**Hand-over after the visit to a rural distribution utility**

They want an outdoor, pole-mounted vacuum circuit breaker with a built-in disconnector for three-phase 12 kV overhead lines. It clears faults, and the crew must then see an open gap before they touch the line. They would take 1,000 a year. We should aim at about €2,200 ex works.

**Electrical.** 12 kV, 50 Hz, 630 A. It breaks 20 kA, closes onto a 50 kA peak and carries 20 kA for 4 s. It withstands 42 kV for a minute and a 75 kV impulse. Outdoor creepage to earth is at least 25 mm/kV, because the lines run past fields and cement works. Neighbouring phases need 180 mm of air between bare live metal, and the visible gap must be at least 180 mm.

**Operation.** Linemen work everything from the ground with a hook stick, even with no supply. No pull should need more than 250 N, and a 250 N pull on a barred lever must neither get it past its bar nor break anything. The disconnector must never open under load. The control cabinet also opens and closes the breaker with 220 V DC, and it must be ready to close again within 10 s. Overcurrent must trip it without any auxiliary supply, but the inrush of switching on must not.

**Fitting.** The existing bracket has four M12 bolts, 800 mm along and 160 mm across. Nothing may rise more than 800 mm above it, even in motion, because of the conductor overhead. The crew's winch lifts 100 kg. Line clamps take two M10 bolts 30 mm apart in front and two M12 bolts 40 mm apart behind. The earth lug is M12. Allow for a snagged jumper that pulls one front terminal forward with 500 N.

**Surroundings.** Sun, frost and driving rain. Everything that houses mechanism or wiring must reach IP54.

**Design reasoning**

## What the brief really loads

Three cases size most of the steel.

- A 50 kA peak tries to blow the closed contacts apart. I estimate 1,100 N a phase, still to be tested.
- A snagged jumper pulls 500 N at terminal height.
- A lineman pulls 250 N on a lever that is barred. On a long disconnector handle that becomes a large torque.

Working without a supply means that the energy for closing has to be stored by hand.

## Live bottles outside, mechanism in a low box

One way is a sealed tank with the interrupters inside. With 180 mm between phases it would be about 760 x 350 x 450 mm, which is 36 kg of 3 mm sheet before its six bushings. That uses up too much of the 100 kg.

Instead, each vacuum bottle is cast into its own epoxy pole, and three poles stand on a box 760 mm long and 210 mm high that holds nothing at line voltage. The poles stand 280 mm apart. Their widest bare metal reaches 42 mm to one side and 28 mm to the other, so 280 − 42 − 28 = 210 mm of air remains.

## A visible gap that adds no height

A disconnector on top of the poles would need 180 mm above a pole top at 634 mm. That makes 814 mm before any clamps, so it breaks the height limit.

The blades therefore stand behind the poles. They hinge at the rear terminal, 446 mm up, and close over a jaw on the pole's top stud. The handle turns the shaft 55°, and silicone-covered glass-fibre rods swing the blades about 71°. Open, the nearest live parts are the jaw's underside and the rear terminal's foot, about 200 mm apart.

## Contact force first, then the springs

The contacts open 9 mm, and 2 mm of further travel compresses a spring in each drive rod. That spring is 5 mm wire on a 22 mm mean diameter with 5 coils, so about 120 N/mm. Pressed 11.5 mm it gives 1,375 N at touch, and at 13.5 mm 1,610 N closed. Both exceed the 1,100 N.

Closing has to load three contact springs (about 9 J) and two opening springs (about 8 J). A magnetic actuator could do it, but not from a hook stick on a dead line. So one tension spring is stretched by a crank of 20 mm throw: ½ x 15.4 N/mm x (69² − 29²) = 30 J, against 17 J needed.

The motor turns the crank at 15 rpm x 17/63, or 24° a second. By hand, a ratchet does it in thirteen pulls: 10.3° + 12 x 15° = 190°, past dead centre.

## From one cam to three contacts

The cam lifts a lever, two flat bars carry the motion along the box, and a bell crank under each pole turns it upward at 80:30. The bars carry 3 x 1,610 x 30/80 plus 340 N of opening spring, about 2.2 kN. On the cam's roller that is 2.2 x 108/51.5 = 4.6 kN, so cam, latches and half-shafts are case-hardened.

A latch props the lever closed and rests on a half-shaft, which a small solenoid can turn. The half-shaft that trips runs in ball bearings, because the overcurrent release has only the transformers' current to work with. Two transformers sit on the outer phases. A delay board bridges their releases during inrush.

## Copper from clamp to clamp

Among the narrowest sections is the flexible link beside its 18 mm hole: (48 − 18) x 6 = 180 mm², or 3.5 A/mm² at 630 A. Joints are silvered. Most copper is sawn, turned, forged or cut from plate. The link is a stack of foils welded at its ends, and each hand of blade comes complete from one stamping die.

## Making a barred lever stay barred

With the breaker closed, a 12 mm rod stands before a finger on the disconnector's shaft. A 250 N pull at 450 mm is 113 N m, which puts 4.4 kN on the rod 26 mm beyond its support. That is 676 MPa, so the rod is hardened and tempered 42CrMo4; mild steel would bend.

The same pull bends the handle, a folded angle of S355, to about 190 MPa beside its hub. The finger, of mild steel, also sees about 190 MPa. The square on the shaft's end is twisted to 81 MPa, and a pull against an end stop bends its pin to about 150 MPa. None of them yields.

Two more bars keep the breaker from being closed while the blades are between their ends, and keep the closing spring from being freed while the breaker is already closed. On the rocker, 250 N at 115.5 mm is 29 N m, so those shafts and levers meet on squares.

## What the price allows

A cast housing needs a large tool, and 1,000 a year spreads that thinly. The box is laser-cut and folded from 3 mm steel, welded between 4 mm end plates whose feet fold outward, then powder-coated. It is also the frame.

Levers and plates are laser-cut with reamed holes, and pins and posts are turned. Tool money goes where shape demands it, as in the epoxy poles, the silicone sheds, the forged clamps and the blades. One pole serves all three phases.

Motor, solenoids, switches, relay, freewheel, bearings, shock absorber, seals and fasteners are bought.

## Order of assembly

1. Braze the bottles, give them a silicone buffer layer and cast the poles. Fit links and drive rods from below.
2. Weld and coat the box, bolt on the poles and pin the bell cranks.
3. Fit the gear tray and transformers. Build the mechanism on a bench and bolt it in through the open floor.
4. Plug in the lever shafts from outside, each with its gland and seal on.
5. Fit the disconnector and interlocks, set the lockout screw, test, and close the bottom cover on its gasket.

## Check against the brief

Two changes named below are not yet in the model: more copper and a third transformer. Both hold up its release.

- **630 A:** about 3.5 A/mm² in the narrowest places; temperature rise to be tested.
- **20 kA breaking, 50 kA making, 20 kA for 4 s:** breaking and making are to be tested; the 4 s are missed by calculation. The link beside its hole is the place to watch: at 20,000 / 180 = 111 A/mm² it would heat by some 400 K if no heat flowed off. It and any place as narrow need more copper; the sizes and the bow's stiffness have to be worked out.
- **42 kV and 75 kV:** to be tested.
- **Creepage, 300 mm:** met, with about 370 mm on the pull rods and an estimated 380 mm on the poles. Inside the sealed pole, out of the weather, the drive rod has only about 190 mm.
- **Air between phases, 180 mm:** met by the breaker alone, 210 mm before the line clamps are on. Clamps and bolts may take up 30 mm of that; their sizes have to be asked of the utility.
- **Visible gap, 180 mm:** met, about 200 mm.
- **Height, 800 mm:** met, 724 mm as the blades pass upright.
- **Mass, 100 kg:** 85 kg estimated without the two changes; to be weighed with them.
- **Ready in 10 s:** met, 192° at 24° a second is 8 s.
- **Pull of 250 N at most:** charging takes about 55 N. The rocker does the work of a 35 N coil on a 32 mm arm, so at 115.5 mm it takes about 10 N besides its return spring. The disconnector is estimated at 124 to 247 N for its first 5°, while the blades rub on the jaws. With the handle's rings 309 mm out it would be up to 360 N, so they sit 450 mm out. With only 3 N to spare, that pull must be measured.
- **Barred levers at 250 N:** the disconnector's rod holds by calculation, after about 1.5° of play at the handle; the closing bars are to be tested.
- **Disconnector never opens under load:** barred by the rod; to be tested.
- **Hook stick, 220 V control, self-powered trip, inrush:** provided for; to be tested. With transformers on the outer phases only, an overcurrent in the middle phase alone does not trip it. The middle pole needs its own transformer, release and delay; room, mass and price have to be worked out.
- **500 N on a terminal:** 129 MPa in the foot and 0.7 kN on a pole bolt, so foot and bolts hold. The roof under the poles and the resin are to be tested.
- **Bracket, clamps and earth lug:** met, with slots for M12 at 800 x 160 mm, 11 mm holes 30 mm apart in front, 13.5 mm holes 40 mm apart behind, and an M12 earth bolt.
- **IP54 and weather:** to be tested.
- **€2,200:** not costed; that has to be done before release, with the two changes in. Folded plate, one pole for all phases and bought drives serve it.

Some weak spots stay open. The breaker cannot trip until the cam has dropped away, so a fault that it closes onto can last longer. That delay, and what a stuck cam would do, have to be worked out before release. The cam gives latch and half-shaft an estimated 5 to 6 ms to reset, of which they need 3. The lockout screw is set by feeler gauge. Poles are changed in the workshop, two of them with the mechanism out.

design.py (build123d, millimetres) builds the pieces and their assembly, and ends with product, the parts list, where each made piece names the folder of its shop programs. Its other words: bodies: what moves as one, the first standing still; joins: how the copies of a body hold; joints: a tree, each at 0 in the pose drawn; stops: copies that meet at the end of a range; loops: pins that close a linkage; couples: gears, screws, belts and cables; followers: pushed along until they touch; springs: their two ends; order: each copy with the way it comes from, and how far; show: about six seconds of the product at work; stands: false if it is held, hung or bolted down; mounted: what a wall, door or bench holds; along: threaded on before the wire is fixed; yearly: how many are made in a year; spec: the ratings, loads, sizes and flows of such a product; drives: what moves each axis; tools: tool points with their payload; harnesses: wires and cables with their ends, holds and runs, cut to length; fills: oil, gas, sand, potting or vacuum in a vessel, not drawn. Part 1 of 7:

FILE: design.py
"""Outdoor 12 kV, 630 A vacuum circuit breaker with disconnector: breaker open, spring discharged, blades closed."""

from functools import cache
from math import acos, asin, atan, atan2, cos, degrees, dist, radians, sin, tan

from build123d import *


def polar(radius, angle, about=(0, 0)):
    return (about[0] + radius * cos(radians(angle)), about[1] + radius * sin(radians(angle)))


def heading(start, end):
    return degrees(atan2(end[1] - start[1], end[0] - start[0]))


def seen_from(origin, point):
    return (point[0] - origin[0], point[1] - origin[1])


def carried(point, pivot, angle=0):
    """Where a point of a lever lies when the lever stands at an angle on its pivot."""
    return polar(point[1], angle + 90, polar(point[0], angle, pivot))


def meet(a, from_a, b, from_b, side):
    """The point at given distances from a and b, left (1) or right (-1) of the line from a to b."""
    span = dist(a, b)
    return polar(from_a, heading(a, b) + side * degrees(acos((span**2 + from_a**2 - from_b**2) / (2 * span * from_a))), a)


def corners(x, y, about=(0, 0)):
    return [(about[0] + i * x, about[1] + j * y) for i in SIDES for j in SIDES]


SIDES = (-1, 1)
PLAY, SLIP, TIGHT = 0.05, 0.02, 0.03  # running, slip and press fits, all on the shaft
CLIP_PLAY, TENON_PLAY, RELIEF = 0.15, 0.2, 2.5  # the last is the groove that a fine thread runs out in
LEAD_IN = (0.55, 1.5)  # 20 degrees: how much the mouth of a bore opens a side, and over what length
CLEAR = {3: 3.4, 4: 4.5, 5: 5.5, 6: 6.6, 8: 9, 10: 11, 12: 13.5}

# ---- Box
BOX_LONG, BOX_WIDE, BOX_TOP, WALL, SHELL_BEND = 760, 194, 210, 3, 6
SKIRT_WIDE, SKIRT_FOOT, FLARE_FOOT, FLARE_TOP = 215, 36, 61, 78
END_THICK, FEET_LONG, FOOT_SLOT, FOOT_SLOTS_AT = 4, 826, (25, 15), (800, 160)
END, FACE, CEILING = BOX_LONG / 2, BOX_WIDE / 2, BOX_TOP - WALL
END_INSIDE = END - END_THICK
RIM_Z, RIM_THICK, RIM_OPENING = 48, 5, (722, 180)
GASKET_THICK, GASKET_SQUEEZED, COVER_THICK, COVER_SPACER = 4, 2.5, 2, (5.3, 8)
COVER_Z = RIM_Z - GASKET_SQUEEZED - COVER_THICK
GLAND_HOLE, DRAIN_AT = 16.3, (140, 0)  # gland hole M16
COVER_SCREWS = [(x, side * 97) for x in range(-350, 351, 140) for side in SIDES] + [(side * 368, 0) for side in SIDES]
EYES = corners(140, 81)
ROD_HOLE, POST_HIGH = 44, 11
POST_Z = CEILING - POST_HIGH
EARTH_AT, EARTH_PAD = (50, 27), (12, 30, 14)  # the pad's thread, diameter and height
KNUCKLE_D, KNUCKLE_LONG, KNUCKLE_Y, KNUCKLE_Z = 14, 26, 36.5, 168
GRIP_ROD, GRIP_WIDE, GRIP_LONG, GRIP_BEND, GRIP_LEAN = 8, 146, 94, 12, 15
KNUCKLE_X = END + KNUCKLE_D / 2
CASE_WIDE, CASE_DEEP, CASE_FOOT, CASE_TOP, CASE_WALL, CASE_SEAL = 64, 26, 76, 208, 3, 1.2
RUBBER_SHEET = 1.5  # the flat gaskets, before they are squeezed
CASE_SCREWS, CASE_BOSS, CASE_PILOT, CASE_CORED, CASE_ROUND = corners(17, 45, (0, 148)), 8, 3.5, 12, 1
CASE_PORT, CASE_PORT_D = (0, 160), 20
HOOD_THICK, HOOD_FOOT, HOOD_SCREW_Z = 1, 92, 127
SOCKET_X = END + CASE_SEAL + 11.5
PLATE_AT, PLATE_SIZE, FLAG_AT, FLAG_SIZE, LABEL_THICK = (186, 162), (152, 68), (195, 162), (130, 68), 1
PLATE_SCREWS = [(115, PLATE_AT[1] + side * 29.5) for side in SIDES]
FLAG_SCREWS = corners(60.5, 29.5, FLAG_AT)

# ---- Shafts through the wall, and what they carry outside
ROCKER_AT, CHARGE_AT, POINTER_AT = (-240, 161), (-71, 142), (203, 104)
SHAFT_D, SHAFT_FLATS, LEVER_SHAFT_D, LEVER_STUD = 12, 9, 16, (8, 12.5)
LEVER_SQUARE, SQUARE_PLAY, GLAND_CLIP = 12, 0.2, 9
BOSS_D, BOSS_HIGH, BOSS_HOLE, GLAND_D, GLAND_FLANGE, GLAND_SEAT, GLAND_INSIDE = 44, 5, 36, 38, 3, 18, 10
SHAFT_SEAL, SEAL_AT = (9.5, 1.5), 3  # an O-ring
GLAND_GASKET, GLAND_ROOM, GLAND_HOLES = 1.2, 20, 5.5  # a lever's gland floats by 0.75 each way, and its shaft places it before the screws are tightened
GLAND_FACE = BOSS_HIGH + GLAND_GASKET + GLAND_FLANGE
GLAND_SCREWS = [polar(14.5, angle) for angle in (30, 150, 270)]
LEVER_WIDE, LEVER_THICK, LEVER_Y = 30, 3, 140
ROCKER_ARM, ROCKER_JOGGLE, ROCKER_SWING = 86, (16, 34, 7), 15
CHARGE_ARM, CHARGE_RAISED, CHARGE_SWING = 134, 12, 40
RING_D, RING_WIRE, RING_OUT = 64, 5, 29.5
TAG_SIZE, TAG_RIVETS, TAG_INSET, RIVET_HOLE = (45, LEVER_WIDE), 38, 26, 2.1
POINTER_Y, POINTER_LONG, POINTER_THICK, POINTER_LEAN = 125, 68, 2, 28
POINTER_WAY = 90 + POINTER_LEAN

# ---- Pole
POLE_PITCH, POLE_TOP, ARM_HIGH, OVER_TERMINALS, PAD_END = 280, 634, 446, 434, 312
POLE_XS = (-POLE_PITCH, 0, POLE_PITCH)
FOOT_D, FOOT_TOP, LOWER_TRUNK, UPPER_TRUNK, CROWN_ROUND, CROWN_FLAT, CROWN_FALL = 150, 244, 116, 110, 14, 56, 3
LOWER_SHEDS = [(279, 140), (307, 154), (334, 140), (362, 154), (391, 150)]  # height, diameter
UPPER_SHEDS = [(499, 150), (525.5, 133), (552, 149), (579, 133), (606, 149)]
SHED_ROOT, SHED_RIM, RIB_PITCH, RIB_BLEND = 9, 3, 29, 3
ARM_ROOT, ARM_NECK, ARM_D, ARM_STEP, ARM_END, ARM_SHED = 60, 52, 41, 125, 224, 80
ARM_SHEDS, BOSS_SHEDS = (90, 108), (92, 108)
REAR_BOSS_END = OVER_TERMINALS - PAD_END
POLE_BOLTS, INSERT_D, INSERT_LONG, INSERT_TAPPED = corners(42, 42), 18, 27, (10, 21)
BOSS_INSERT_D, BOSS_INSERT_LONG, BOSS_SCREW_X = 52, 22, 18
POLE_SEAL, SEAL_GROOVE = (140, 2), (139.8, 145.4, 1.5)
CAVITY = [(45, BOX_TOP), (41.5, 470), (28, 471)]
LEDGE_Y, LEDGE_Z, BLOCK_SIZE, BLOCK_ROUND, BLOCK_Y, LINK_SCREW_Y = 21, 417, (30, 20, 43), 2, 35, 32
STUD_D, STUD_PITCH, STUD_FLANGE, STUD_SPIGOT = 20, 1.5, (34, 5), (12, 14)
TOP_WASHER, TOP_NUT = (44, 3), (32, 10)
CLAMP_D, CLAMP_LONG, CLAMP_EARS, CLAMP_REACH, CLAMP_BOLT, CLAMP_SLIT = 36, 23, 23, 28, 19, 2.5
FORGE_DRAFT, FORGE_STOCK, BOLT_SEAT = 2, 3, 18
CLAMP_Z = POLE_TOP + TOP_WASHER[1] + TOP_NUT[1]
PAD_WIDE, PAD_NECK, PAD_FLARE, PAD_THICK, PAD_TOP, PAD_HOLES = 38, 26, 8, 6, 20, (15, 45)
SERRATION_PITCH, SERRATION_SIDE, SERRATION_HIGH, SERRATION_ROWS = 4, 2.6, 0.5, (9, 13)

# ---- Vacuum interrupter
BOTTLE_FOOT, BOTTLE_TOP, CONTACT_GAP, WIPE = 478, 620, 9, 2
CONTACT_WEAR, STACK_SCATTER, STEM_PROUD = 3, 2, 1.5
WEAR_ROOM = CONTACT_WEAR + STACK_SCATTER  # the moving parts are free to go this far past closed
STEM_TOP = BOTTLE_TOP + STEM_PROUD
CAP_D, CAP_HIGH, CAP_THICK, CAP_BEND, CAP_HOLE = 78, 8, 1.5, 3, 28
ENVELOPE_D, ENVELOPE_BORE, SHIELD_Z, SHIELD_RING_THICK, SHIELD_SHOULDER = 82, 70, 555, 1, (1.5, 2.6)
ENVELOPE_LONG = (BOTTLE_TOP - BOTTLE_FOOT - SHIELD_RING_THICK) / 2 - CAP_HIGH
SHIELD_RING_Z = BOTTLE_FOOT + CAP_HIGH + ENVELOPE_LONG
SHIELD_D, SHIELD_MOUTH, SHIELD_LONG, SHIELD_THICK = 64, 58, 62, 1
CUP_SHIELD_D, CUP_SHIELD_HIGH = 46, 14
CONTACT_D, CONTACT_THICK, CONTACT_Z, CONTACT_SPIGOT, CONTACT_SLOTS = 48, 8, 550, (14, 3), 4
STEM_D, STEM_FLATS, STEM_HEAD, STEM_SPIGOT, STEM_THREAD, STEM_COLLAR_Z = 24, 22, 27, CAP_HOLE - 0.1, 16, 606
STEM_BUSH, BUSH_SUNK = (12.4, 22), 1
GUIDE_FLANGE, GUIDE_LAND, GUIDE_LONG, GUIDE_PLAY = (40, 2.2), 0.8, 20, 0.2
GUIDE_WALL = (CAP_HOLE - GUIDE_PLAY - STEM_D) / 2
STEM_FLATS_TOP = BOTTLE_FOOT + GUIDE_LONG + 2
BELLOWS_D, BELLOWS_BORE, BELLOWS_LONG, BELLOWS_FREE, BELLOWS_PLY, BELLOWS_FOLDS = 40, 29, 40, 48, 0.12, 14
BELLOWS_Z = BOTTLE_FOOT + CAP_THICK
BELLOWS_TOP = BELLOWS_Z + BELLOWS_LONG

# ---- Flexible link and drive rod
LINK_WIDE, LINK_THICK, LINK_TURN_Y, LINK_TAIL, LINK_NOSE = 48, 6, 12, 41, 15
STEM_BLOCK, BLOCK_CHEEK = (68, 30, 5), 5
STEM_FOOT = BOTTLE_FOOT - GUIDE_LAND - GUIDE_FLANGE[1] - WEAR_ROOM - CONTACT_GAP - BLOCK_CHEEK
STEM_DISCS = (12.2, 25, 6.3)
LINK_FOILS = 60
LINK_TOP = STEM_FOOT - STEM_BLOCK[2]
LINK_UNDER = LINK_TOP - LINK_THICK
ROD_D, ROD_TOP, ROD_SHEDS, ANCHOR_D, ANCHOR_LONG = 34, LEDGE_Z - LINK_THICK - WEAR_ROOM - CONTACT_GAP, [(292, 56), (314, 48), (336, 56), (358, 48), (380, 56)], 16, 20
STUD_ANCHOR, ROD_SHANK, ROD_THREAD, ROD_SPIGOT = 40, 12, 8, 16
ANCHOR_FLATS, CUP_FLATS, PLUNGER_FLATS = 12, (34, 16), (10, 198.5, 203.5)  # across; the cup's length; the plunger's two ends
CUP_D, CUP_FOOT, CUP_TOP, CUP_BORE, CUP_THREAD, CUP_FLOOR, CUP_CAP = 38, 208, 272, 28.5, 30, 5, 8
PLUNGER_FOOT, PLUNGER_HEAD, CLEVIS_D, CLEVIS_TOP, CLEVIS_TOE, CLEVIS_SLOT = 177, 5, 22, 192, 10, (12.5, 16)
PLUNGER_D, PLUNGER_BORE, PLUNGER_THREAD_TO, CAP_HEAD, SPANNER_HOLE, SPANNER_PITCH = 12, 12.1, CLEVIS_TOP + 9, 4, 4, 24
SPRING_SEAT = CUP_FOOT + CUP_CAP + PLUNGER_HEAD
CONTACT_SPRING = {"wire": 5, "outer": 27, "active_coils": 5, "free_length": 57.5, "fitted_length": CUP_TOP - CUP_FLOOR - SPRING_SEAT}

# ---- Current transformer
CT_D, CT_WIDE, CT_NECK, CT_SHEDS, CT_OUTLET_Y = 152, 72, 48, [(86, 70), (95, 60)], 150
CT_RATIO, CT_WIRE = (600, 5), 1.6
CORE_BORE, CORE_D, CORE_WIDE, CORE_STRIP, WINDING_BUILD, WINDING_EXIT = 80, 124, 46, 0.3, 4, 2
CT_LABEL, CT_LABELS_RAISED = (58, 30), (-12, 10)
SLEEVE_D, SLEEVE_BORE, SLEEVE_SHED, SLEEVE_SHEDS, SLEEVE_FOOT, SLEEVE_SOCKET = 22, 11, 47, range(231, 352, 20), 220, 6
SLEEVE_TOP, SLEEVE_BEND = ARM_HIGH - CT_D / 2 + SLEEVE_SOCKET, (236, 346)
ELBOW_Y, ELBOW_Z, ELBOW_D, ELBOW_BEND, ELBOW_THREAD = 132, 174, 18, 18, 16
ELBOW_SHOULDER, ELBOW_SEAL = 24, (1.5, 1.2)  # the seal, free and squeezed
ELBOW_COLLAR = (ELBOW_SHOULDER - 3, 9)

# ---- Disconnector; places are (y, z)
SWITCH_AT, HINGE_AT, SWITCH_SWING = (162, 140), (165, ARM_HIGH), 55
SWITCH_SHAFT_D, SWITCH_SHAFT_ENDS, HUB_D, HUB_LONG, HUB_PIN, HUB_PIN_AT = 25, (-386, 412), 34, 46, 6, 17
HUB_BORE, HUB_PIN_LONG, BUSH_FLANGE = SWITCH_SHAFT_D + 0.1, 35, 2
EAR_THICK, EAR_BUSH, EAR_OUTLINE = 5, 30, [(FACE, 84), (190, 80), (196, 156), (130, 182), (FACE, 180)]
CRANK_LONG, CRANK_ANGLE, CRANK_WIDE, CRANK_THICK, EYE_GAP = 108, 27.5, 24, 4, 14
BLADE_ANGLE, BLADE_LONG, BLADE_WIDE, BLADE_DEEP, BLADE_THICK, JAW_THICK = 106, 277, 38, 12, 3, 8
BLADE_HEEL, HEEL_ROUND, FRONT_FLANGE_FROM, REAR_FLANGE_FROM, BLADE_FLAT = 15, 5, -8, 26, BLADE_WIDE - 4 * BLADE_THICK
BEAD_AT, BEAD_SIZE, BEAD_ROUND, BEAD_HIGH = 262, (5, 16), 2, 1
BLADE_GAP = JAW_THICK + 2 * BEAD_HIGH
TIE_BOLT_AT, PINCH_BOLT_AT, GUARD_FROM, GUARD_LONG, GUARD_WIDE, GUARD_FACE, GUARD_LIP, GUARD_PLAY = 75, 233, 46, 182, 40, 3, 9, 0.1
FOLLOW_UP, JAW_BEVEL = 0.8, (4, 1.2)  # how far each blade can close in on the jaw; the length and fall of the jaw's lead-in
HINGE_HOLE, TIE_FLOAT, DISC_SPRINGS = 12.2, 0.2, (12.2, 25, 9)
HINGE_SLEEVE, TIE_SLEEVE = (10.1, 12, BLADE_GAP + 4 * BLADE_THICK + DISC_SPRINGS[2]), (8.1, 10, BLADE_GAP + 4 * BLADE_THICK + TIE_FLOAT)
HORN_LONG, HORN_ANGLE, HORN_WIDE, BLADE_LEVER_WIDE, BLADE_BOLT_HOLE, EYE_HOLE = 88, 25.5, 28, 25, 8.4, 10.2
BLADE_HOLES = [(HINGE_HOLE, 0), (EYE_HOLE, TIE_BOLT_AT), (BLADE_BOLT_HOLE, PINCH_BOLT_AT)]
JAW_END = [(115, 51), (110, 68)]  # it keeps the beads on the jaw through the interlock's lost travel
JAW_ROOT = 3
JAW_OUTLINE = [(14, 0), (40, 1), (75, 22), (83, 37), *JAW_END, (95, 73), (32, 43), (28, CLAMP_LONG), (14, CLAMP_LONG)]
BAR_WIDE, REAR_PAD_X, REAR_PAD_LONG, REAR_PAD_HOLES = 40, 39, 140, (20, 60)
LEAF_FOOT, LEAF_THICK, LEAF_BEND = 28, BLADE_GAP / 2, 4
PULL_FOOT, PULL_HEAD = polar(CRANK_LONG, CRANK_ANGLE, SWITCH_AT), polar(HORN_LONG, HORN_ANGLE, HINGE_AT)
PULL_LONG = dist(PULL_FOOT, PULL_HEAD)
PULL_D, PULL_SHED, PULL_SHEDS, PULL_FROM, PULL_BARE = 29, 57, [41 + 39.5 * k for k in range(6)], 24, 35
EYE_ROUND, EYE_PIN, SPLIT_PIN_AT = 8, 10, 25.7
EYE_D, EYE_NECK, FERRULE_FROM, FERRULE_FLOOR, FERRULE_TO, PULL_CORE = 22, 13, 38, 42, 66, 16
PINCH_SPRING = {"wire": 2.5, "outer": 16, "active_coils": 3.5, "free_length": 27, "fitted_length": 20}
STOP_PRONGS, STOP_PRONG_WIDE, STOP_THICK, STOP_PIN_D, STOP_RADIUS = [(120, 46), (-35, 32)], 16, 6, 10, 30
STOP_LEAD = degrees(asin((STOP_PRONG_WIDE + STOP_PIN_D) / 2 / STOP_RADIUS))
STOP_PINS = [polar(STOP_RADIUS, STOP_PRONGS[0][0] + STOP_LEAD, SWITCH_AT), polar(STOP_RADIUS, STOP_PRONGS[1][0] - SWITCH_SWING - STOP_LEAD, SWITCH_AT)]
COUPLING_X, COUPLING_LONG, COUPLING_PIN_X, FINGER_X, FINGER_SIZE, FINGER_ANGLE = 382.5, 48, 394, 406, (12, 10, 32), 235
EXTENSION_ENDS = (SWITCH_SHAFT_ENDS[1] + 1, 508)
EXTENSION_CENTRE, CENTRE_SINK = (2.5, 5), 6
HANDLE_X, HANDLE_LONG, HANDLE_ANGLE, HANDLE_RING_AT, HANDLE_RING_HOLE, HANDLE_HUB_X, HANDLE_HUB_D = 534, 922, 15, 450, 12, 488, 36  # at this angle its front end stays above the box's feet while the blades are closed
HANDLE_LEG, HANDLE_FLANGE, HANDLE_THICK, HANDLE_HEEL, HANDLE_SPIGOT = 33, 20, 3, 17.5, 22
RING_X, RING_HANGS = HANDLE_X - HANDLE_THICK / 2, (RING_D + HANDLE_RING_HOLE) / 2 - RING_WIRE - 2 * PLAY
HANDLE_BOLT_X, HANDLE_BOLT_ANGLE, HANDLE_BOLT_LONG, FRONT_RING_DROOP = 501, 55, 25, 13
HANDLE_TAG, HANDLE_TAGS_APART, HANDLE_TAG_RIVETS = (54, 30), 698, 44
HANDLE_SQUARE, HANDLE_PILOT, HANDLE_SEAT = 19, (19.5, 22), (8.2, 3)  # a square on the shaft's end takes the torque, and the bolt's tip locks in a seat
HANDLE_FLAT = (HANDLE_SQUARE - SQUARE_PLAY) / 2
LOCK_AT, LOCK_D, LOCK_ENDS, LOCK_GUIDE_X, LOCK_PIN = (138, 126), 12, (136, 398), 166, 5
LOCK_LEAD = 1  # the chamfer that leads the rod past the finger
LOCK_PIN_X = POINTER_AT[0] - (LOCK_AT[1] - POINTER_AT[1]) * tan(radians(POINTER_LEAN))

# ---- Linkage in the box; places are (x, z)
BELL_Z, ROD_ARM, BAR_ARM, BELL_THICK, PIN_D = 163, 30, 80, 8, 8
LINK_BUSH_D, PIVOT_BUSH_D, BUSH_LONG = 12, 16, 18
LUG_WIDE, LUG_TOE, LUG_HEEL, LUG_TENON, LUG_TENON_AT = 20, 12, 24, (14, 2), 8
STROKE = CONTACT_GAP + WIPE
BELL_LEAN = degrees(atan(STROKE / 2 / ROD_ARM))
BELLS = [(x + ROD_ARM, BELL_Z) for x in POLE_XS]
BAR_PINS = [polar(BAR_ARM, BELL_LEAN - 90, at) for at in BELLS]
BAR_Z, BAR_TRAVEL, CLEVIS_Z = BAR_PINS[0][1], 2 * BAR_ARM * sin(radians(BELL_LEAN)), BELL_Z - STROKE / 2
BAR_HIGH, BAR_THICK, BAR_GAP, BAR_END = 20, 4, 18.6, 360
BAR_FACE = BAR_GAP / 2 + BAR_THICK
LINK_GRIP = 2 * BAR_FACE + 0.5  # with room for the welded lugs to stray
PAD_BOLTS, BUFFER_PAD, BUFFER_SIZE = [(BAR_END - 16, BAR_Z), (BAR_END - 6, BAR_Z)], 20, (20, 8)
FORK_ARM, FORK_THICK, FORK_HUB, FORK_SCREW_AT, FORK_Y = 27, 4, (22, 12), 7, BAR_FACE + 0.3
FORK_SEATS, FORK_DIMPLE, FORK_SCREW_LONG = [(FORK_Y + FORK_THICK, -120), (1 - POINTER_Y, -90)], (5.1, 3), 8  # each hub's place toward the front, and its screw's way
SPRING_PIN_AT = (POINTER_AT[0] + FORK_ARM * tan(radians(POINTER_LEAN)), POINTER_AT[1] - FORK_ARM)
SPRING_LUG_AT, SPRING_LUG_Y, OPENING_SPRING_Y = (364, SPRING_PIN_AT[1]), 47.5, 36
OPENING_SPRING = {"wire": 2.2, "outer": 16, "active_coils": 38, "loop": 10.5, "free_length": 112, "fitted_length": round(dist(SPRING_PIN_AT, SPRING_LUG_AT) + 7.2, 2)}

# ---- Spring mechanism; places are (x, z)
CAM_AT, OUTPUT_AT, TRIP_PIVOT = (-120, 140), (-163, 191), (-212, 106)
FRAME_GAP, FRAME_THICK = 74, 5
INNER, OUTER = FRAME_GAP / 2, FRAME_GAP / 2 + FRAME_THICK
FRAME_OUTLINE = [(-20, 54), (-20, POST_Z), (-58, POST_Z), (-66, 205), (-216, 205), (-224, POST_Z), (-357, POST_Z), (-357, 130), (-280, 54)]
BEAM_SIZE, BEAM_SCREW_Y, PILLAR_D, COLLAR_D, FRAME_SCREW = (20, 16), 21, 14, 16, (6, 16)
BEAMS, PILLARS = [(x, POST_Z - BEAM_SIZE[1] / 2) for x in (-326, -35)], [(-270, 64), (-55, 64)]
JOURNAL_D, JOURNAL_FLATS, CAM_SEAT, KEY_SIZE, KEY_DEPTH, NEEDLE_D, NEEDLE_LONG = 15, 12, 20, (6, 4, 70), 2.5, 21, 12
KEYWAY_TO, SPACER_PLAY, SPACER_D = CAM_SEAT / 2 - KEY_DEPTH + KEY_SIZE[1] + 0.2, 1, 28
HOUSING_D, HOUSING_FLANGE, HOUSING_SCREWS = 25, (44, 3), [polar(17.5, angle) for angle in (30, 150, 270)]
STACK_END, STACK_PLAY = 35.5, 0.5  # the play takes up the rolled thickness of cam, ratchet and frame plates
NOTCH_WIDE, HALF_SHAFT_SCREW, QUENCH_RADIUS, ROOT_RADIUS = 11, (4, 10), 0.5, 0.6
PEG_D, PEG_NECK, LATCH_STOP_LONG = 4, 2.8, 20
CAM_BASE, CAM_TOP, CAM_THICK = 24, 38.4, 8
CAM_DWELL_TO, CAM_DROP_AT, CHARGED = 310, 340, 192  # degrees that the shaft has turned; dead centre is 180
CAM_ARCS = [(9, 236), (35.5, 292), (29, 305), (CAM_TOP, CAM_DWELL_TO), (26, 317), (38, CAM_DROP_AT)]  # radius and end of each: nose, wipe, overtravel, dwell, and two of run-out
FLYWHEEL = (88, 10)
OUTPUT_ARM, ROLLER_ARM, ROLLER_D, ROLLER_WIDE, CHEEK_THICK, PIVOT_D, PIVOT_END = 108, 51.5, 24, 10, 4, 12, 10
OUTPUT_LEAN = degrees(asin(BAR_TRAVEL / 2 / OUTPUT_ARM))
CAM_ROLLER_AT, LATCH_ROLLER_AT = (polar(arm, OUTPUT_LEAN - 90, OUTPUT_AT) for arm in (ROLLER_ARM, OUTPUT_ARM))
LATCHED_AT = polar(OUTPUT_ARM, -OUTPUT_LEAN - 90, OUTPUT_AT)
DASHPOT_D, DASHPOT_PITCH, DASHPOT_LONG, DASHPOT_STROKE, DASHPOT_NOSE, DASHPOT_NUT = 12, 1, 58, 10, 7, (14, 4)
DASHPOT_ROD, DASHPOT_BUTTON, DASHPOT_TIP = (4, 36), (9, 6), carried((ROLLER_D / 2, 0), LATCH_ROLLER_AT)
HOLDER_AT, HOLDER_THICK, HOLDER_TENON, HOLDER_NECK = (-105, 65), 10, 10, 17
TAIL_SPAN, TAIL_LONG, TAIL_WIDE, HALF_SHAFT_SET, HALF_SHAFT_SWING = 45, 44.5, 6, 18, 18
TRIP_TAIL, CLOSE_TAIL, TRIP_FACE, CLOSE_FACE = 90, 188, -37, -9  # the ways of the latches' tails, and of the push on their faces
TRIP_SHAFT_AT, CLOSE_SHAFT_AT = polar(TAIL_SPAN, TRIP_TAIL, TRIP_PIVOT), polar(TAIL_SPAN, CLOSE_TAIL, OUTPUT_AT)
CLOSE_SHAFT_TURN = CLOSE_TAIL - 90 - HALF_SHAFT_SET
TRIP_NOSE = carried((ROLLER_D / 2, 2), LATCHED_AT, TRIP_FACE)
TRIP_DROP = heading(TRIP_PIVOT, TRIP_NOSE) - heading(TRIP_PIVOT, meet(TRIP_PIVOT, dist(TRIP_PIVOT, TRIP_NOSE), OUTPUT_AT, OUTPUT_ARM + ROLLER_D / 2, -1))
TRIP_TIP_D, THROAT_PLAY = 5, 1.5
TRIP_TIP = polar(OUTPUT_ARM + (ROLLER_D + TRIP_TIP_D) / 2, OUTPUT_LEAN - 94.5, OUTPUT_AT)  # the horn ends short of the dashpot, and rests behind the roller
TRIP_REST = TRIP_DROP + heading(TRIP_PIVOT, TRIP_TIP) - heading(TRIP_PIVOT, meet(TRIP_PIVOT, dist(TRIP_PIVOT, TRIP_TIP), LATCH_ROLLER_AT, (ROLLER_D + TRIP_TIP_D) / 2, -1))
TRIP_HELD = HALF_SHAFT_SET - heading(meet(TRIP_PIVOT, TAIL_LONG, TRIP_SHAFT_AT, SHAFT_D / 2, 1), TRIP_SHAFT_AT)  # with the breaker open, the half-shaft's edge lies on the latch's tail
STOP_ROLLER_D, STOP_ROLLER_ARM, STOP_ROLLER_CHARGED, CLOSE_LATCH_Y, CLOSE_LATCH_THICK, STUD_SEAT = 14, 24, 60, -20, 6, 6
CLOSE_REST = 1  # unloaded, the latch stands this far back from its half-shaft, which is then free to reset
CLOSE_STOP_AT = carried((38, -(SHAFT_D + PEG_D) / 2 - TAIL_WIDE), OUTPUT_AT, CLOSE_TAIL - CLOSE_REST)
RATCHET_TEETH, RATCHET_TIP, RATCHET_ROOT, RATCHET_THICK, RATCHET_BLANK = 24, 36, 32.5, 8, 135
RATCHET_PHASE, PAWL_RIDES = 180 / RATCHET_TEETH, (33.85, 33.25)  # discharged, the pawls' tips lie on the backs of teeth, at these radii
FIRST_STROKE = 10.3  # degrees that the first pull turns the cam; each further one adds a tooth
PAWL_LONG, PAWL_TAIL, PAWL_Y, PAWL_ARM, PAWL_ARM_ANGLE = 38, 13, -28.6, 16, -48
DRIVE_PAWL_AT, HOLD_PAWL_TIP = polar(PAWL_ARM, PAWL_ARM_ANGLE, CHARGE_AT), polar(RATCHET_ROOT + 0.3, -151.5, CAM_AT)
HOLD_PAWL_AT = meet(CAM_AT, 56, HOLD_PAWL_TIP, PAWL_LONG, 1)
PAWLS = [(at, heading(at, meet(CAM_AT, radius, at, PAWL_LONG, -1))) for at, radius in zip((DRIVE_PAWL_AT, HOLD_PAWL_AT), PAWL_RIDES)]
ARM_Y, ARM_THICK, ARM_HUB, PADDLE_Y, PADDLE_THICK, PADDLE_WIDE, PADDLE_HUB = 43, 6, 24, 51, 4, 8, 20
TRUNNION_D, TRUNNION_SINK, TRUNNION_SQUARE, SHAFT_POINT = 16, 19, (13, 1.5), 3
COIL_ARM, RELEASE_ARM, TRIP_ARM_DROP, COIL_STROKE, RELEASE_STROKE, SOLENOID_SIZE, SOLENOID_NOSE = 32, 57, 19, 8.5, 14.5, (22, 40), 10
RELEASE_SIZE, RELEASE_NOSE, RELEASE_CORE, RELEASE_HEAD, RELEASE_FEET, RELEASE_DROP = (40, 57), 5, 20, (4, 20, 26), (14, 60, 2), 65
RELEASE_Y, RELEASE_SCREWS = OUTER + RELEASE_SIZE[0] / 2, [(-RELEASE_NOSE - RELEASE_SIZE[1] / 2, side * 25) for side in SIDES]
TRIP_BEARING, TIMER_AT, TIMER_SIZE = (SHAFT_D, 21, FRAME_THICK), (-300, 120), (51, 19)
TRIP_BEARING_SEAT = TRIP_BEARING[1] - 0.01  # K7: a light fit, which leaves the bearing its play
SOLENOID_Y = OUTER + SOLENOID_SIZE[0] / 2
CLOSE_COIL, TRIP_COIL = (carried((COIL_ARM, -PADDLE_WIDE / 2), CLOSE_SHAFT_AT), 90), (carried((-COIL_ARM, -TRIP_ARM_DROP - PADDLE_WIDE / 2), TRIP_SHAFT_AT), 90)
RELEASE = (carried((PADDLE_WIDE / 2, -RELEASE_DROP), TRIP_SHAFT_AT), 180)  # the plunger's tip, and the way it pushes
SOLENOID_SCREWS = (-20, -40)
TAPPET_PEGS = [carried((20, 5.6), (0, 0), heading(ROCKER_AT, CLOSE_SHAFT_AT)), carried((15, -5.6), (0, 0), heading(ROCKER_AT, TRIP_SHAFT_AT))]
TAPPET_STOP, TAPPET_PIN = (22, 125), 5
THROW, CRANK_Y, SPRING_CRANK_THICK, CLOSING_SPRING_Y, ANCHOR_AT, HOOK_NECK, CRANK_DOWEL = 20, 49, 10, 75, (-345, 140), 9, (5, 32)
HOOK_ROUND, HOOK_INSET = 2.75, 6
CRANK_PIN_AT, CRANK_END, JOURNAL_END = polar(THROW, 180, CAM_AT), CRANK_Y + SPRING_CRANK_THICK, CRANK_Y - ROOT_RADIUS
CLOSING_SPRING = {"wire": 5, "outer": 29, "active_coils": 30, "loop": 17.5, "free_length": 190, "fitted_length": dist(CRANK_PIN_AT, ANCHOR_AT) + HOOK_NECK + 5}
MODULE, WHEEL_TEETH, PINION_TEETH, GEAR_WIDE, BACKLASH, FREEWHEEL_D, MOTOR_SHAFT_D = 1.5, 63, 17, 14, 0.1, 47, 10
PINION_AT = polar(MODULE * (WHEEL_TEETH + PINION_TEETH) / 2, 0, CAM_AT)
PINION_HUB, MOTOR_SCREWS = (20, 10), [polar(22, angle) for angle in (-90, 0, 90)]
PINION_SCREW_AT = GEAR_WIDE + PINION_HUB[1] / 2
LOBE_BASE, LOBE_LIFT, LOBE_NOSE, LOBE_THICK, LOBE_SCREW_WAY = 14, 3, 8, 10, 120
LIMIT_SIZE, LIMIT_FROM, LIMIT_SCREWS = (24, 49, 17.5), 25, [(42, side * 12.7) for side in SIDES]
LIMIT_LOW, LIMIT_STEP_AT, LIMIT_CAM_THICK, LIMIT_SCREW_AT = 22, 181, 12, 7
LIMIT_AT = carried((0, LIMIT_LOW - LOBE_BASE), CAM_AT)
PEG_STANDS = 4.5
PADDLE_SPRING_Y = PADDLE_Y - PEG_STANDS
SMALL_SPRING = {"wire": 0.7, "outer": 7, "active_coils": 14, "free_length": 22, "fitted_length": 29.5}
RESET_SPRING = {**SMALL_SPRING, "fitted_length": 32.5}
RETURN_SPRING = {"wire": 1.2, "outer": 10, "active_coils": 22, "free_length": 44, "fitted_length": 58}
LATCH_SPRING = {"wire": 1.4, "outer": 10, "active_coils": 20, "free_length": 44, "fitted_length": 58}
CLOSE_LATCH_PEG, TRIP_LATCH_PEG, CLOSE_PADDLE_PEG, TRIP_PADDLE_PEG, ARM_PEG, TAPPET_PEG = polar(20, 250), (-6.5, 20), (14, 0), (0, -TRIP_ARM_DROP), polar(26, -102), (-20, 0)
RESET_PEG, RESET_Y, LOST_MOTION, END_PLAY = (-18, 0), PADDLE_Y - PADDLE_THICK - 0.1, 20, 0.2
TRIP_SHAFT_END = PADDLE_Y + PADDLE_THICK + END_PLAY
RESET_STOP_AT, PADDLE_STOP_AT = (carried((along, -(PADDLE_WIDE + PEG_D) / 2), at) for along, at in ((RESET_PEG[0], TRIP_SHAFT_AT), (23, CLOSE_SHAFT_AT)))  # they set the latches' bite

# ---- Lockout: it bars the closing half-shaft while the disconnector is between its ends
LOCKOUT_AT, LOCKOUT_FINGER_Y, LOCKOUT_FINGER, LOCKOUT_ARM, LOCKOUT_PEG = (-240, 177), 45, 16, 18, polar(17, 150)
LOCKOUT_WAY = heading(LOCKOUT_AT, CLOSE_SHAFT_AT)
SECTOR_X, SECTOR_RADIUS, SECTOR_ANGLES = HUB_LONG / 2 - POLE_PITCH, 42, (261, 299)
TOE_SCREW, TOE_GAP, TOE_OUT, TOE_TAB, LOCKOUT_KNEE = (6, 45), 1.5, 10, (20, 18, 19), (38, -70)  # the tab's place, height and length
TOE_HOLE = 8  # in it, the screw is set 0.7 clear of the sector's edge, with the blades closed
TOE_AT, TOE_X = (LEVER_Y + LEVER_THICK + TOE_OUT, LOCKOUT_AT[1] + LOCKOUT_KNEE[1]), SECTOR_X + STOP_THICK + TOE_GAP

# ---- Closing interlock: a strut bars the closing half-shaft while the breaker is closed, and a switch stops the motor while that shaft is turned
STRUT_Y, STRUT_WIDE, STRUT_HUB, STRUT_GAP, STRUT_PEG, STRUT_FINGER = OUTER + 2, 6, 20, 0.5, (13, 0), 20
STRUT_PIN, STRUT_PIN_ON_CHEEK = (6, 60), (23, -6.3)
STRUT_PIN_AT = carried(STRUT_PIN_ON_CHEEK, OUTPUT_AT, OUTPUT_LEAN - 90)
STRUT_MEETS = polar(STRUT_FINGER, CLOSE_TAIL - 180 - degrees(acos(STRUT_FINGER / TAIL_SPAN)), CLOSE_SHAFT_AT)  # from there the finger pushes straight at the strut's pivot
STRUT_CLIP_Y = STRUT_Y + ARM_THICK + CLIP_PLAY
LOCKOUT_TAIL, CHECK_SIZE, CHECK_BUTTON, CHECK_PRESSED = (-26, -10), (28, 16, 10.3), (-6, 9), 2  # the button's tip, as the crank's tail holds it pressed
CHECK_AT = seen_from(CHECK_BUTTON, carried((LOCKOUT_TAIL[0], LOCKOUT_TAIL[1] - PADDLE_WIDE / 2), LOCKOUT_AT))
CHECK_SCREWS, CHECK_TIES = [(side * 11.1, side * 5.15) for side in SIDES], [(-130, 67), (-222, 67)]


def hooked(spring, body, peg, way, y):
    """A tension spring: the body that it pulls, its moving peg, its fixed peg, and its plane."""
    return body, peg, polar(spring["fitted_length"] - PEG_NECK - spring["wire"], way, peg), y


SMALL_SPRINGS = [
    hooked(SMALL_SPRING, "driving pawl", carried((-PAWL_TAIL, 0), *PAWLS[0]), -80, PAWL_Y + PEG_STANDS),
    hooked(SMALL_SPRING, "holding pawl", carried((-PAWL_TAIL, 0), *PAWLS[1]), 180, PAWL_Y + PEG_STANDS),
    hooked(SMALL_SPRING, "closing latch", carried(CLOSE_LATCH_PEG, OUTPUT_AT, -CLOSE_REST), 185, -31.5),
    hooked(SMALL_SPRING, "closing half-shaft", carried(CLOSE_PADDLE_PEG, CLOSE_SHAFT_AT), -90, -PADDLE_SPRING_Y),
    hooked(SMALL_SPRING, "trip paddle", carried(TRIP_PADDLE_PEG, TRIP_SHAFT_AT), 35, -PADDLE_SPRING_Y),
    hooked(SMALL_SPRING, "release paddle", carried(TRIP_PADDLE_PEG, TRIP_SHAFT_AT), 35, PADDLE_SPRING_Y),
    hooked(SMALL_SPRING, "closing interlock", carried(STRUT_PEG, OUTPUT_AT), -90, STRUT_Y + ARM_THICK + PEG_STANDS),
]
RETURN_SPRINGS = [
    hooked(RETURN_SPRING, "charging lever", carried(ARM_PEG, CHARGE_AT), -30, -55),
    hooked(RETURN_SPRING, "rocker", carried(TAPPET_PEG, ROCKER_AT), 180, -55),
    hooked(RETURN_SPRING, "lockout", carried(LOCKOUT_PEG, LOCKOUT_AT), 190, 55),
]
RESET_HOOKS = hooked(RESET_SPRING, "trip half-shaft", carried(RESET_PEG, TRIP_SHAFT_AT, -TRIP_HELD), -90, PADDLE_Y + PEG_STANDS)
LATCH_HOOKS = hooked(LATCH_SPRING, "trip latch", carried(TRIP_LATCH_PEG, TRIP_PIVOT, -TRIP_REST), 180, -19)

# ---- Gear tray
TRAY_X, TRAY_Y, TRAY_THICK, TRAY_LIP_Z = (60, 230), (-84, 80), 2, 124
TRAY_Z, TRAY_SCREWS = POST_Z - TRAY_THICK, [(70, -75), (220, -75), (70, -8), (205, 20)]
RAIL_AT, RAIL_LONG, RAIL_HIGH, RAIL_SCREW_PITCH, TERMINALS, TERMINAL_SIZE = (128, -42), 130, 7.5, 118, 12, (6.2, 42.5, 39.5)
RAIL_SCREWS = [carried((side * RAIL_SCREW_PITCH / 2, 0), RAIL_AT) for side in SIDES]
TERMINAL_XS = [RAIL_AT[0] + (k - (TERMINALS - 1) / 2) * TERMINAL_SIZE[0] for k in range(TERMINALS)]
BOARD_AT, BOARD_SIZE, BOARD_THICK, STANDOFF_D, STANDOFF_HIGH = (118, 38), (108, 70), 1.6, 4.2, 12
BOARD_HOLES = corners(50, 31)
BYPASS_ATS, BYPASS_BASE, BYPASS_BODY, BYPASS_PITCH = [(side * 24, -19) for side in SIDES], (47, 30, 3), (29, 7.5), 38  # on the board
BYPASS_PINS = [((side * 7, y), hole) for y, hole in ((7, 2.5), (-11, 1.3)) for side in SIDES]  # main terminals and gates, with their holes
BYPASS_SCREWS = [carried((x + side * BYPASS_PITCH / 2, -y), BOARD_AT) for x, y in BYPASS_ATS for side in SIDES]
BOARD_Z, TRAY_EARTH_AT, CLINCH_HOLE = POST_Z - STANDOFF_HIGH, (70, -19), 5.4
TRAY_NUTS = [TRAY_EARTH_AT, *RAIL_SCREWS, *BYPASS_SCREWS]
BRIDGE_ROD, BRIDGE_LONG, BRIDGE_DROP, BRIDGE_BEND = 4, 36, 12, 5
LOOM_Y, CONTROL_Y = -77, -42
BRIDGES = [*[(x, LOOM_Y) for x in (-215, -65, 25)], (POLE_PITCH, CONTROL_Y), (0, -LOOM_Y)]
AUX_YS = [TRAY_Y[1] - TRAY_THICK - LIMIT_SIZE[2] * k for k in (0.5, 1.5)]

STANDING = (Align.CENTER, Align.CENTER, Align.MIN)
HANGING = (Align.CENTER, Align.CENTER, Align.MAX)


# ======== Sketches that several pieces share


def half_section(points, plane=Plane.XZ):
    """A closed outline through points (u, v) or (u, v, corner radius)."""
    with BuildSketch(plane) as section:
        with BuildLine():
            Polyline(*[point[:2] for point in points], close=True)
        make_face()
        for u, v, radius in (point for point in points if len(point) == 3):
            fillet(section.vertices().sort_by_distance((u, v, 0))[0], radius)
    return section.sketch


def outline(points):
    return half_section(points, Plane.XY)


def stepped(start, *steps, bore=0, edge=0.5, lead_in=False):
    """Half the section of a turned piece: steps are (diameter, to z); both ends are chamfered, and the bore's mouths may have a lead-in."""
    points, z = [], start
    for diameter, to in steps:
        points += [(diameter / 2, z), (diameter / 2, to)]
        z = to
    first, last = points[0][0], points[-1][0]
    if edge:
        points = [(first - edge, start), (first, start + edge), *points[1:-1], (last, z - edge), (last - edge, z)]
    if lead_in:
        return half_section([(bore / 2, start + LEAD_IN[1]), (bore / 2 + LEAD_IN[0], start), *points, (bore / 2 + LEAD_IN[0], z), (bore / 2, z - LEAD_IN[1])])
    return half_section([(bore / 2, start), *points, (bore / 2, z)])


def groove(diameter, root, at, wide):
    """The steps of a shaft up to and through a groove."""
    return (diameter, at - wide / 2), (root, at + wide / 2)


def clip_groove(at, root=8, shaft=SHAFT_D - PLAY):
    """For a clip DIN 6799."""
    return groove(shaft, root, at, CLIPS[root][1] + 0.1)


def gland_clip_groove(side=1):
    return clip_groove(side * (FACE - GLAND_INSIDE - END_PLAY - CLIPS[GLAND_CLIP][1] / 2), GLAND_CLIP)


def seal_groove(at):
    return groove(SHAFT_D - PLAY, SHAFT_SEAL[0], at, 2)


def shed(at, diameter, below, above=None, root=SHED_ROOT, rim=SHED_RIM, blend=3):
    """The corners of one shed on a trunk, going up."""
    return [(below / 2, at - root / 2, blend), (diameter / 2, at - rim / 2, 0.45 * rim), (diameter / 2, at + rim / 2, 0.45 * rim), ((above or below) / 2, at + root / 2, blend)]


def web(a, radius_a, b, radius_b):
    """Two eyes joined by their tangents: the arm of a lever."""
    way, spread = heading(a, b), degrees(acos((radius_a - radius_b) / dist(a, b)))
    with BuildSketch() as arm:
        with BuildLine():
            back_end = ThreePointArc(polar(radius_a, way + spread, a), polar(radius_a, way + 180, a), polar(radius_a, way - spread, a))
            far_end = ThreePointArc(polar(radius_b, way - spread, b), polar(radius_b, way, b), polar(radius_b, way + spread, b))
            Line(back_end @ 1, far_end @ 0)
            Line(far_end @ 1, back_end @ 0)
        make_face()
    return arm.sketch


def flatted(diameter, flats):
    """A round with two flats, which lie along X."""
    with BuildSketch() as hole:
        Circle(diameter / 2)
        Rectangle(2 * diameter, flats, mode=Mode.INTERSECT)
    return hole.sketch


def lever_hole():
    """It keys a lever to the flats of its shaft."""
    return flatted(SHAFT_D + 2 * PLAY, SHAFT_FLATS + 2 * PLAY)


def flats(across, start, end, corner=0):
    """What is milled from a shaft to leave two flats."""
    with BuildPart() as cuts:
        with Locations(*[(0, side * (across / 2 + 10), start) for side in SIDES]):
            Box(60, 20, end - start, align=STANDING)
        if corner:
            fillet(cuts.edges().filter_by(Axis.X), corner)
    return cuts.part


def square(across, start, end, play=SQUARE_PLAY):
    """What is milled from a shaft to leave a square."""
    with BuildPart() as cuts:
        with PolarLocations(0, 2, angular_range=180):
            add(flats(across - play, start, end))
    return cuts.part


def square_hole(across, corner=ROOT_RADIUS):
    with BuildSketch() as hole:
        RectangleRounded(across, across, corner)
    return hole.sketch


def star(*eyes):
    """A lever with several arms on one hub, blended at their roots. Each eye is (place, radius)."""
    with BuildSketch() as lever:
        for at, radius in eyes:
            add(web((0, 0), ARM_HUB / 2, at, radius))
        offset(amount=3)
        offset(amount=-3)
    return lever.sketch


def curved_slot(centre, radius, start, sweep, wide):
    with BuildLine() as middle:
        CenterArc(centre, radius, start, sweep)
    with BuildSketch() as slot:
        SlotArc(middle.edge(), wide)
    return slot.sketch


def folded(middle, thick, radius, plane):
    """The section of a bent sheet, from the corners of its middle line and the inside radius."""
    ways = [heading(a, b) for a, b in zip(middle, middle[1:])]
    faces = {side: [] for side in SIDES}
    for point, before, after in zip(middle, [ways[0], *ways], [*ways, ways[-1]]):
        turn = (after - before + 180) % 360 - 180
        for side in SIDES:
            corner = polar(side * thick / 2 / cos(radians(turn / 2)), before + turn / 2 + 90, point)
            faces[side].append((*corner, radius if side * turn > 0 else radius + thick) if turn else corner)
    return half_section(faces[-1] + faces[1][::-1], plane)


def holes(diameter, *places):
    """Pierces the sketch that is being drawn."""
    with Locations(*places):
        Circle(diameter / 2, mode=Mode.SUBTRACT)


@cache
def make_ring(bore, outside, long, edge=0):
    with BuildPart() as ring:
        revolve(stepped(0, (outside, long), bore=bore, edge=edge), Axis.Z)
    return ring.part


def make_spring(spring):
    return make_ring(spring["outer"] - 2 * spring["wire"], spring["outer"], spring["fitted_length"])

@cache
def make_tension_spring(wire, outer, fitted_length, loop=None, **coiling):
    """Its length is taken between the middles of the loops' wire. On a hard-worked spring the end coils cone down to small loops, which bend less, and just pass the pins' heads."""
    mean = (outer - wire) / 2
    eye = loop / 2 if loop else mean
    end = [(eye, 1.8 * eye), (mean, 1.8 * eye + 2 * wire)] if loop else [(mean, 1.5 * mean)]
    coils = end + [(r, fitted_length - z) for r, z in end[::-1]]
    with BuildPart() as spring:
        revolve(half_section([(r + side * wire / 2, z) for side in SIDES for r, z in coils[::side]]), Axis.Z)
        with Locations(*[front((0, z), 0, turn) for z, turn in ((eye, -90), (fitted_length - eye, 90))]):
            Torus(eye, wire / 2)
        Box(2 * outer, 2 * outer, fitted_length, align=STANDING, mode=Mode.INTERSECT)
    return spring.part


# ======== Box


def box_side(inset=0):
    """The corners of one wall, from the skirt up."""
    drop = inset * tan(atan2((SKIRT_WIDE - BOX_WIDE) / 2, FLARE_TOP - FLARE_FOOT) / 2)
    return [(SKIRT_WIDE / 2 - inset, FLARE_FOOT - drop), (FACE - inset, FLARE_TOP - drop), (FACE - inset, BOX_TOP - inset)]


def make_shell():
    side = [((SKIRT_WIDE - WALL) / 2, SKIRT_FOOT), *box_side(WALL / 2)]
    with BuildPart() as shell:
        extrude(folded(side + [(-y, z) for y, z in side[::-1]], WALL, SHELL_BEND, Plane.YZ), END_INSIDE, both=True)
        with BuildSketch(Plane.XY.offset(BOX_TOP)):
            with GridLocations(POLE_PITCH, 0, 3, 1):
                Circle(ROD_HOLE / 2)
                with Locations(*POLE_BOLTS):
                    Circle(CLEAR[10] / 2)
                with Locations(*[(ROD_ARM + LUG_TENON_AT, side * (BAR_GAP + BAR_THICK) / 2) for side in SIDES]):  # for the crank lugs
                    Rectangle(LUG_TENON[0] + TENON_PLAY, BAR_THICK + TENON_PLAY)
        extrude(amount=-WALL, mode=Mode.SUBTRACT)
        with BuildSketch(Plane.XZ.offset(FACE)):
            with Locations(ROCKER_AT, CHARGE_AT, POINTER_AT):
                Circle(BOSS_HOLE / 2)
            with Locations((-POLE_PITCH, ELBOW_Z), (POLE_PITCH, ELBOW_Z)):
                Circle(GLAND_HOLE / 2)
            with Locations(*PLATE_SCREWS, *FLAG_SCREWS):
                Circle(3 / 2)
        extrude(amount=-WALL, mode=Mode.SUBTRACT)
        with BuildSketch(Plane.XZ.offset(-FACE)):  # the pointer shaft goes on to the interlock, and a lever shaft to the lockout
            with Locations(POINTER_AT, LOCKOUT_AT):
                Circle(BOSS_HOLE / 2)
        extrude(amount=WALL, mode=Mode.SUBTRACT)
    return shell.part


def end_plate(piercings):
    """Its outer face is x = 0; the foot folds outward, with slots 15 x 25 for the pole bracket's M12 bolts."""
    side = [(SKIRT_WIDE / 2, 0), *[(*corner, radius) for corner, radius in zip(box_side(), (SHELL_BEND + WALL, SHELL_BEND, SHELL_BEND + WALL))]]
    toe, half = FEET_LONG / 2 - END, END_THICK / 2
    with BuildPart() as plate:
        extrude(folded([(-half, BOX_TOP), (-half, half), (toe, half)], END_THICK, END_THICK, Plane.XZ), SKIRT_WIDE / 2, both=True)
        extrude(half_section(side + [(-y, *rest) for y, *rest in side[::-1]], Plane.YZ), toe, both=True, mode=Mode.INTERSECT)
        fillet(plate.edges().filter_by(Axis.Z).group_by(Axis.X)[-1], 3)
        with BuildSketch():
            with Locations(*[(FOOT_SLOTS_AT[0] / 2 - END, side * FOOT_SLOTS_AT[1] / 2) for side in SIDES]):
                SlotOverall(*FOOT_SLOT, rotation=90)
        extrude(amount=END_THICK, mode=Mode.SUBTRACT)
        with BuildSketch(Plane.YZ):
            for diameter, at in piercings:
                with Locations(at):
                    Circle(diameter / 2)
        extrude(amount=-END_THICK, mode=Mode.SUBTRACT)
    return plate.part


def make_left_end_plate():
    return end_plate([(CLEAR[12], (-EARTH_AT[0], EARTH_AT[1]))])


def make_right_end_plate():
    return end_plate([(CASE_PORT_D, CASE_PORT), *[(CLEAR[4], at) for at in CASE_SCREWS]])


def floor_sheet(thick, gap, hole, opening):
    with BuildPart() as sheet:
        with BuildSketch():
            RectangleRounded(2 * (END_INSIDE - gap), SKIRT_WIDE - 2 * (WALL + gap), 2)
            holes(hole, *COVER_SCREWS)
            if opening:
                RectangleRounded(*RIM_OPENING, 8, mode=Mode.SUBTRACT)
            else:
                holes(GLAND_HOLE, DRAIN_AT)
        extrude(amount=thick)
    return sheet.part


def make_rim():
    return floor_sheet(RIM_THICK, 0, 5, True)


def make_cover_gasket():
    """Closed-cell EPDM, soft enough for the thin cover to squeeze between its screws. Spacers in its holes set the squeeze."""
    return floor_sheet(GASKET_THICK, 0.5, COVER_SPACER[1], True)


def make_cover():
    return floor_sheet(COVER_THICK, 1, CLEAR[5], False)


def make_ear(lock_hole=False):
    with BuildPart() as ear:
        with BuildSketch():
            add(outline([(*corner, 4) if corner[0] > FACE else corner for corner in EAR_OUTLINE]))
            holes(EAR_BUSH, SWITCH_AT)
            holes(STOP_PIN_D + 0.2, *STOP_PINS)
            if lock_hole:
                holes(LOCK_D + 0.4, LOCK_AT)
        extrude(amount=EAR_THICK)
    return ear.part


def lug(reach, wide, hole):
    """A plate that is welded on by its edge, at X = -reach."""
    with BuildPart() as plate:
        with BuildSketch():
            Circle(wide / 2)
            Rectangle(reach, wide, align=(Align.MAX, Align.CENTER))
            holes(hole, (0, 0))
        extrude(amount=EAR_THICK)
    return plate.part


def make_rod_guide():
    return lug(LOCK_AT[0] - FACE, 26, LOCK_D + 0.4)


def make_spring_lug():
    return lug(END_INSIDE - SPRING_LUG_AT[0], 20, PIN_D)


def make_crank_lug():
    """Its tenon places it in the roof, inside the pole's seal, and is plug-welded."""
    high, half = CEILING - BELL_Z, LUG_WIDE / 2
    tenon = [(LUG_TENON_AT + side * LUG_TENON[0] / 2, high + rise) for side, rise in ((1, 0), (1, LUG_TENON[1]), (-1, LUG_TENON[1]), (-1, 0))]
    with BuildPart() as bracket:
        with BuildSketch():
            add(outline([(-half, high), (-half, -LUG_TOE, half - 1), (half, -LUG_TOE, half - 1), (LUG_HEEL, high), *tenon]))
            holes(PIN_D, (0, 0))
        extrude(amount=BAR_THICK)
    return bracket.part


def wall_boss(bore):
    with BuildPart() as boss:
        revolve(stepped(1 - GLAND_INSIDE, (BOSS_HOLE - 0.2, 0), (BOSS_D, BOSS_HIGH), bore=bore), Axis.Z)
        with Locations(*[(*at, BOSS_HIGH) for at in GLAND_SCREWS]):
            Hole(4 / 2, 10)
    return boss.part


def make_gland_boss():
    """A lever's shaft goes through it with gland and clip already on."""
    return wall_boss(GLAND_ROOM)


def make_pointer_boss():
    """The two are reamed in line, and centre their glands."""
    return wall_boss(GLAND_SEAT)


def make_gland_gasket():
    with BuildPart() as gasket:
        with BuildSketch():
            Circle(GLAND_D / 2)
            holes(GLAND_ROOM, (0, 0))
            holes(CLEAR[4], *GLAND_SCREWS)
        extrude(amount=RUBBER_SHEET)
    return gasket.part


def make_gland():
    with BuildPart() as gland:
        revolve(stepped(-GLAND_INSIDE, (GLAND_SEAT - PLAY, GLAND_FACE - GLAND_FLANGE), (GLAND_D, GLAND_FACE), bore=SHAFT_D, lead_in=True), Axis.Z)
        with Locations(*GLAND_SCREWS):
            Hole(GLAND_HOLES / 2)
    return gland.part


def make_frame_post():
    return make_ring(8, 16, POST_HIGH, 0.5)


def make_tray_post():
    return make_ring(5, 12, POST_HIGH, 0.5)


def make_buffer_boss():
    return make_ring(6, BUFFER_SIZE[0], END_INSIDE - BAR_END - BUFFER_SIZE[1], 0.5)


def make_earth_pad():
    """Welded to the end plate and left bare, so that no paint lies in the earth's path."""
    return make_ring(*EARTH_PAD, 0.5)


def make_knuckle():
    return make_ring(GRIP_ROD + 0.5, KNUCKLE_D, KNUCKLE_LONG, 0.5)
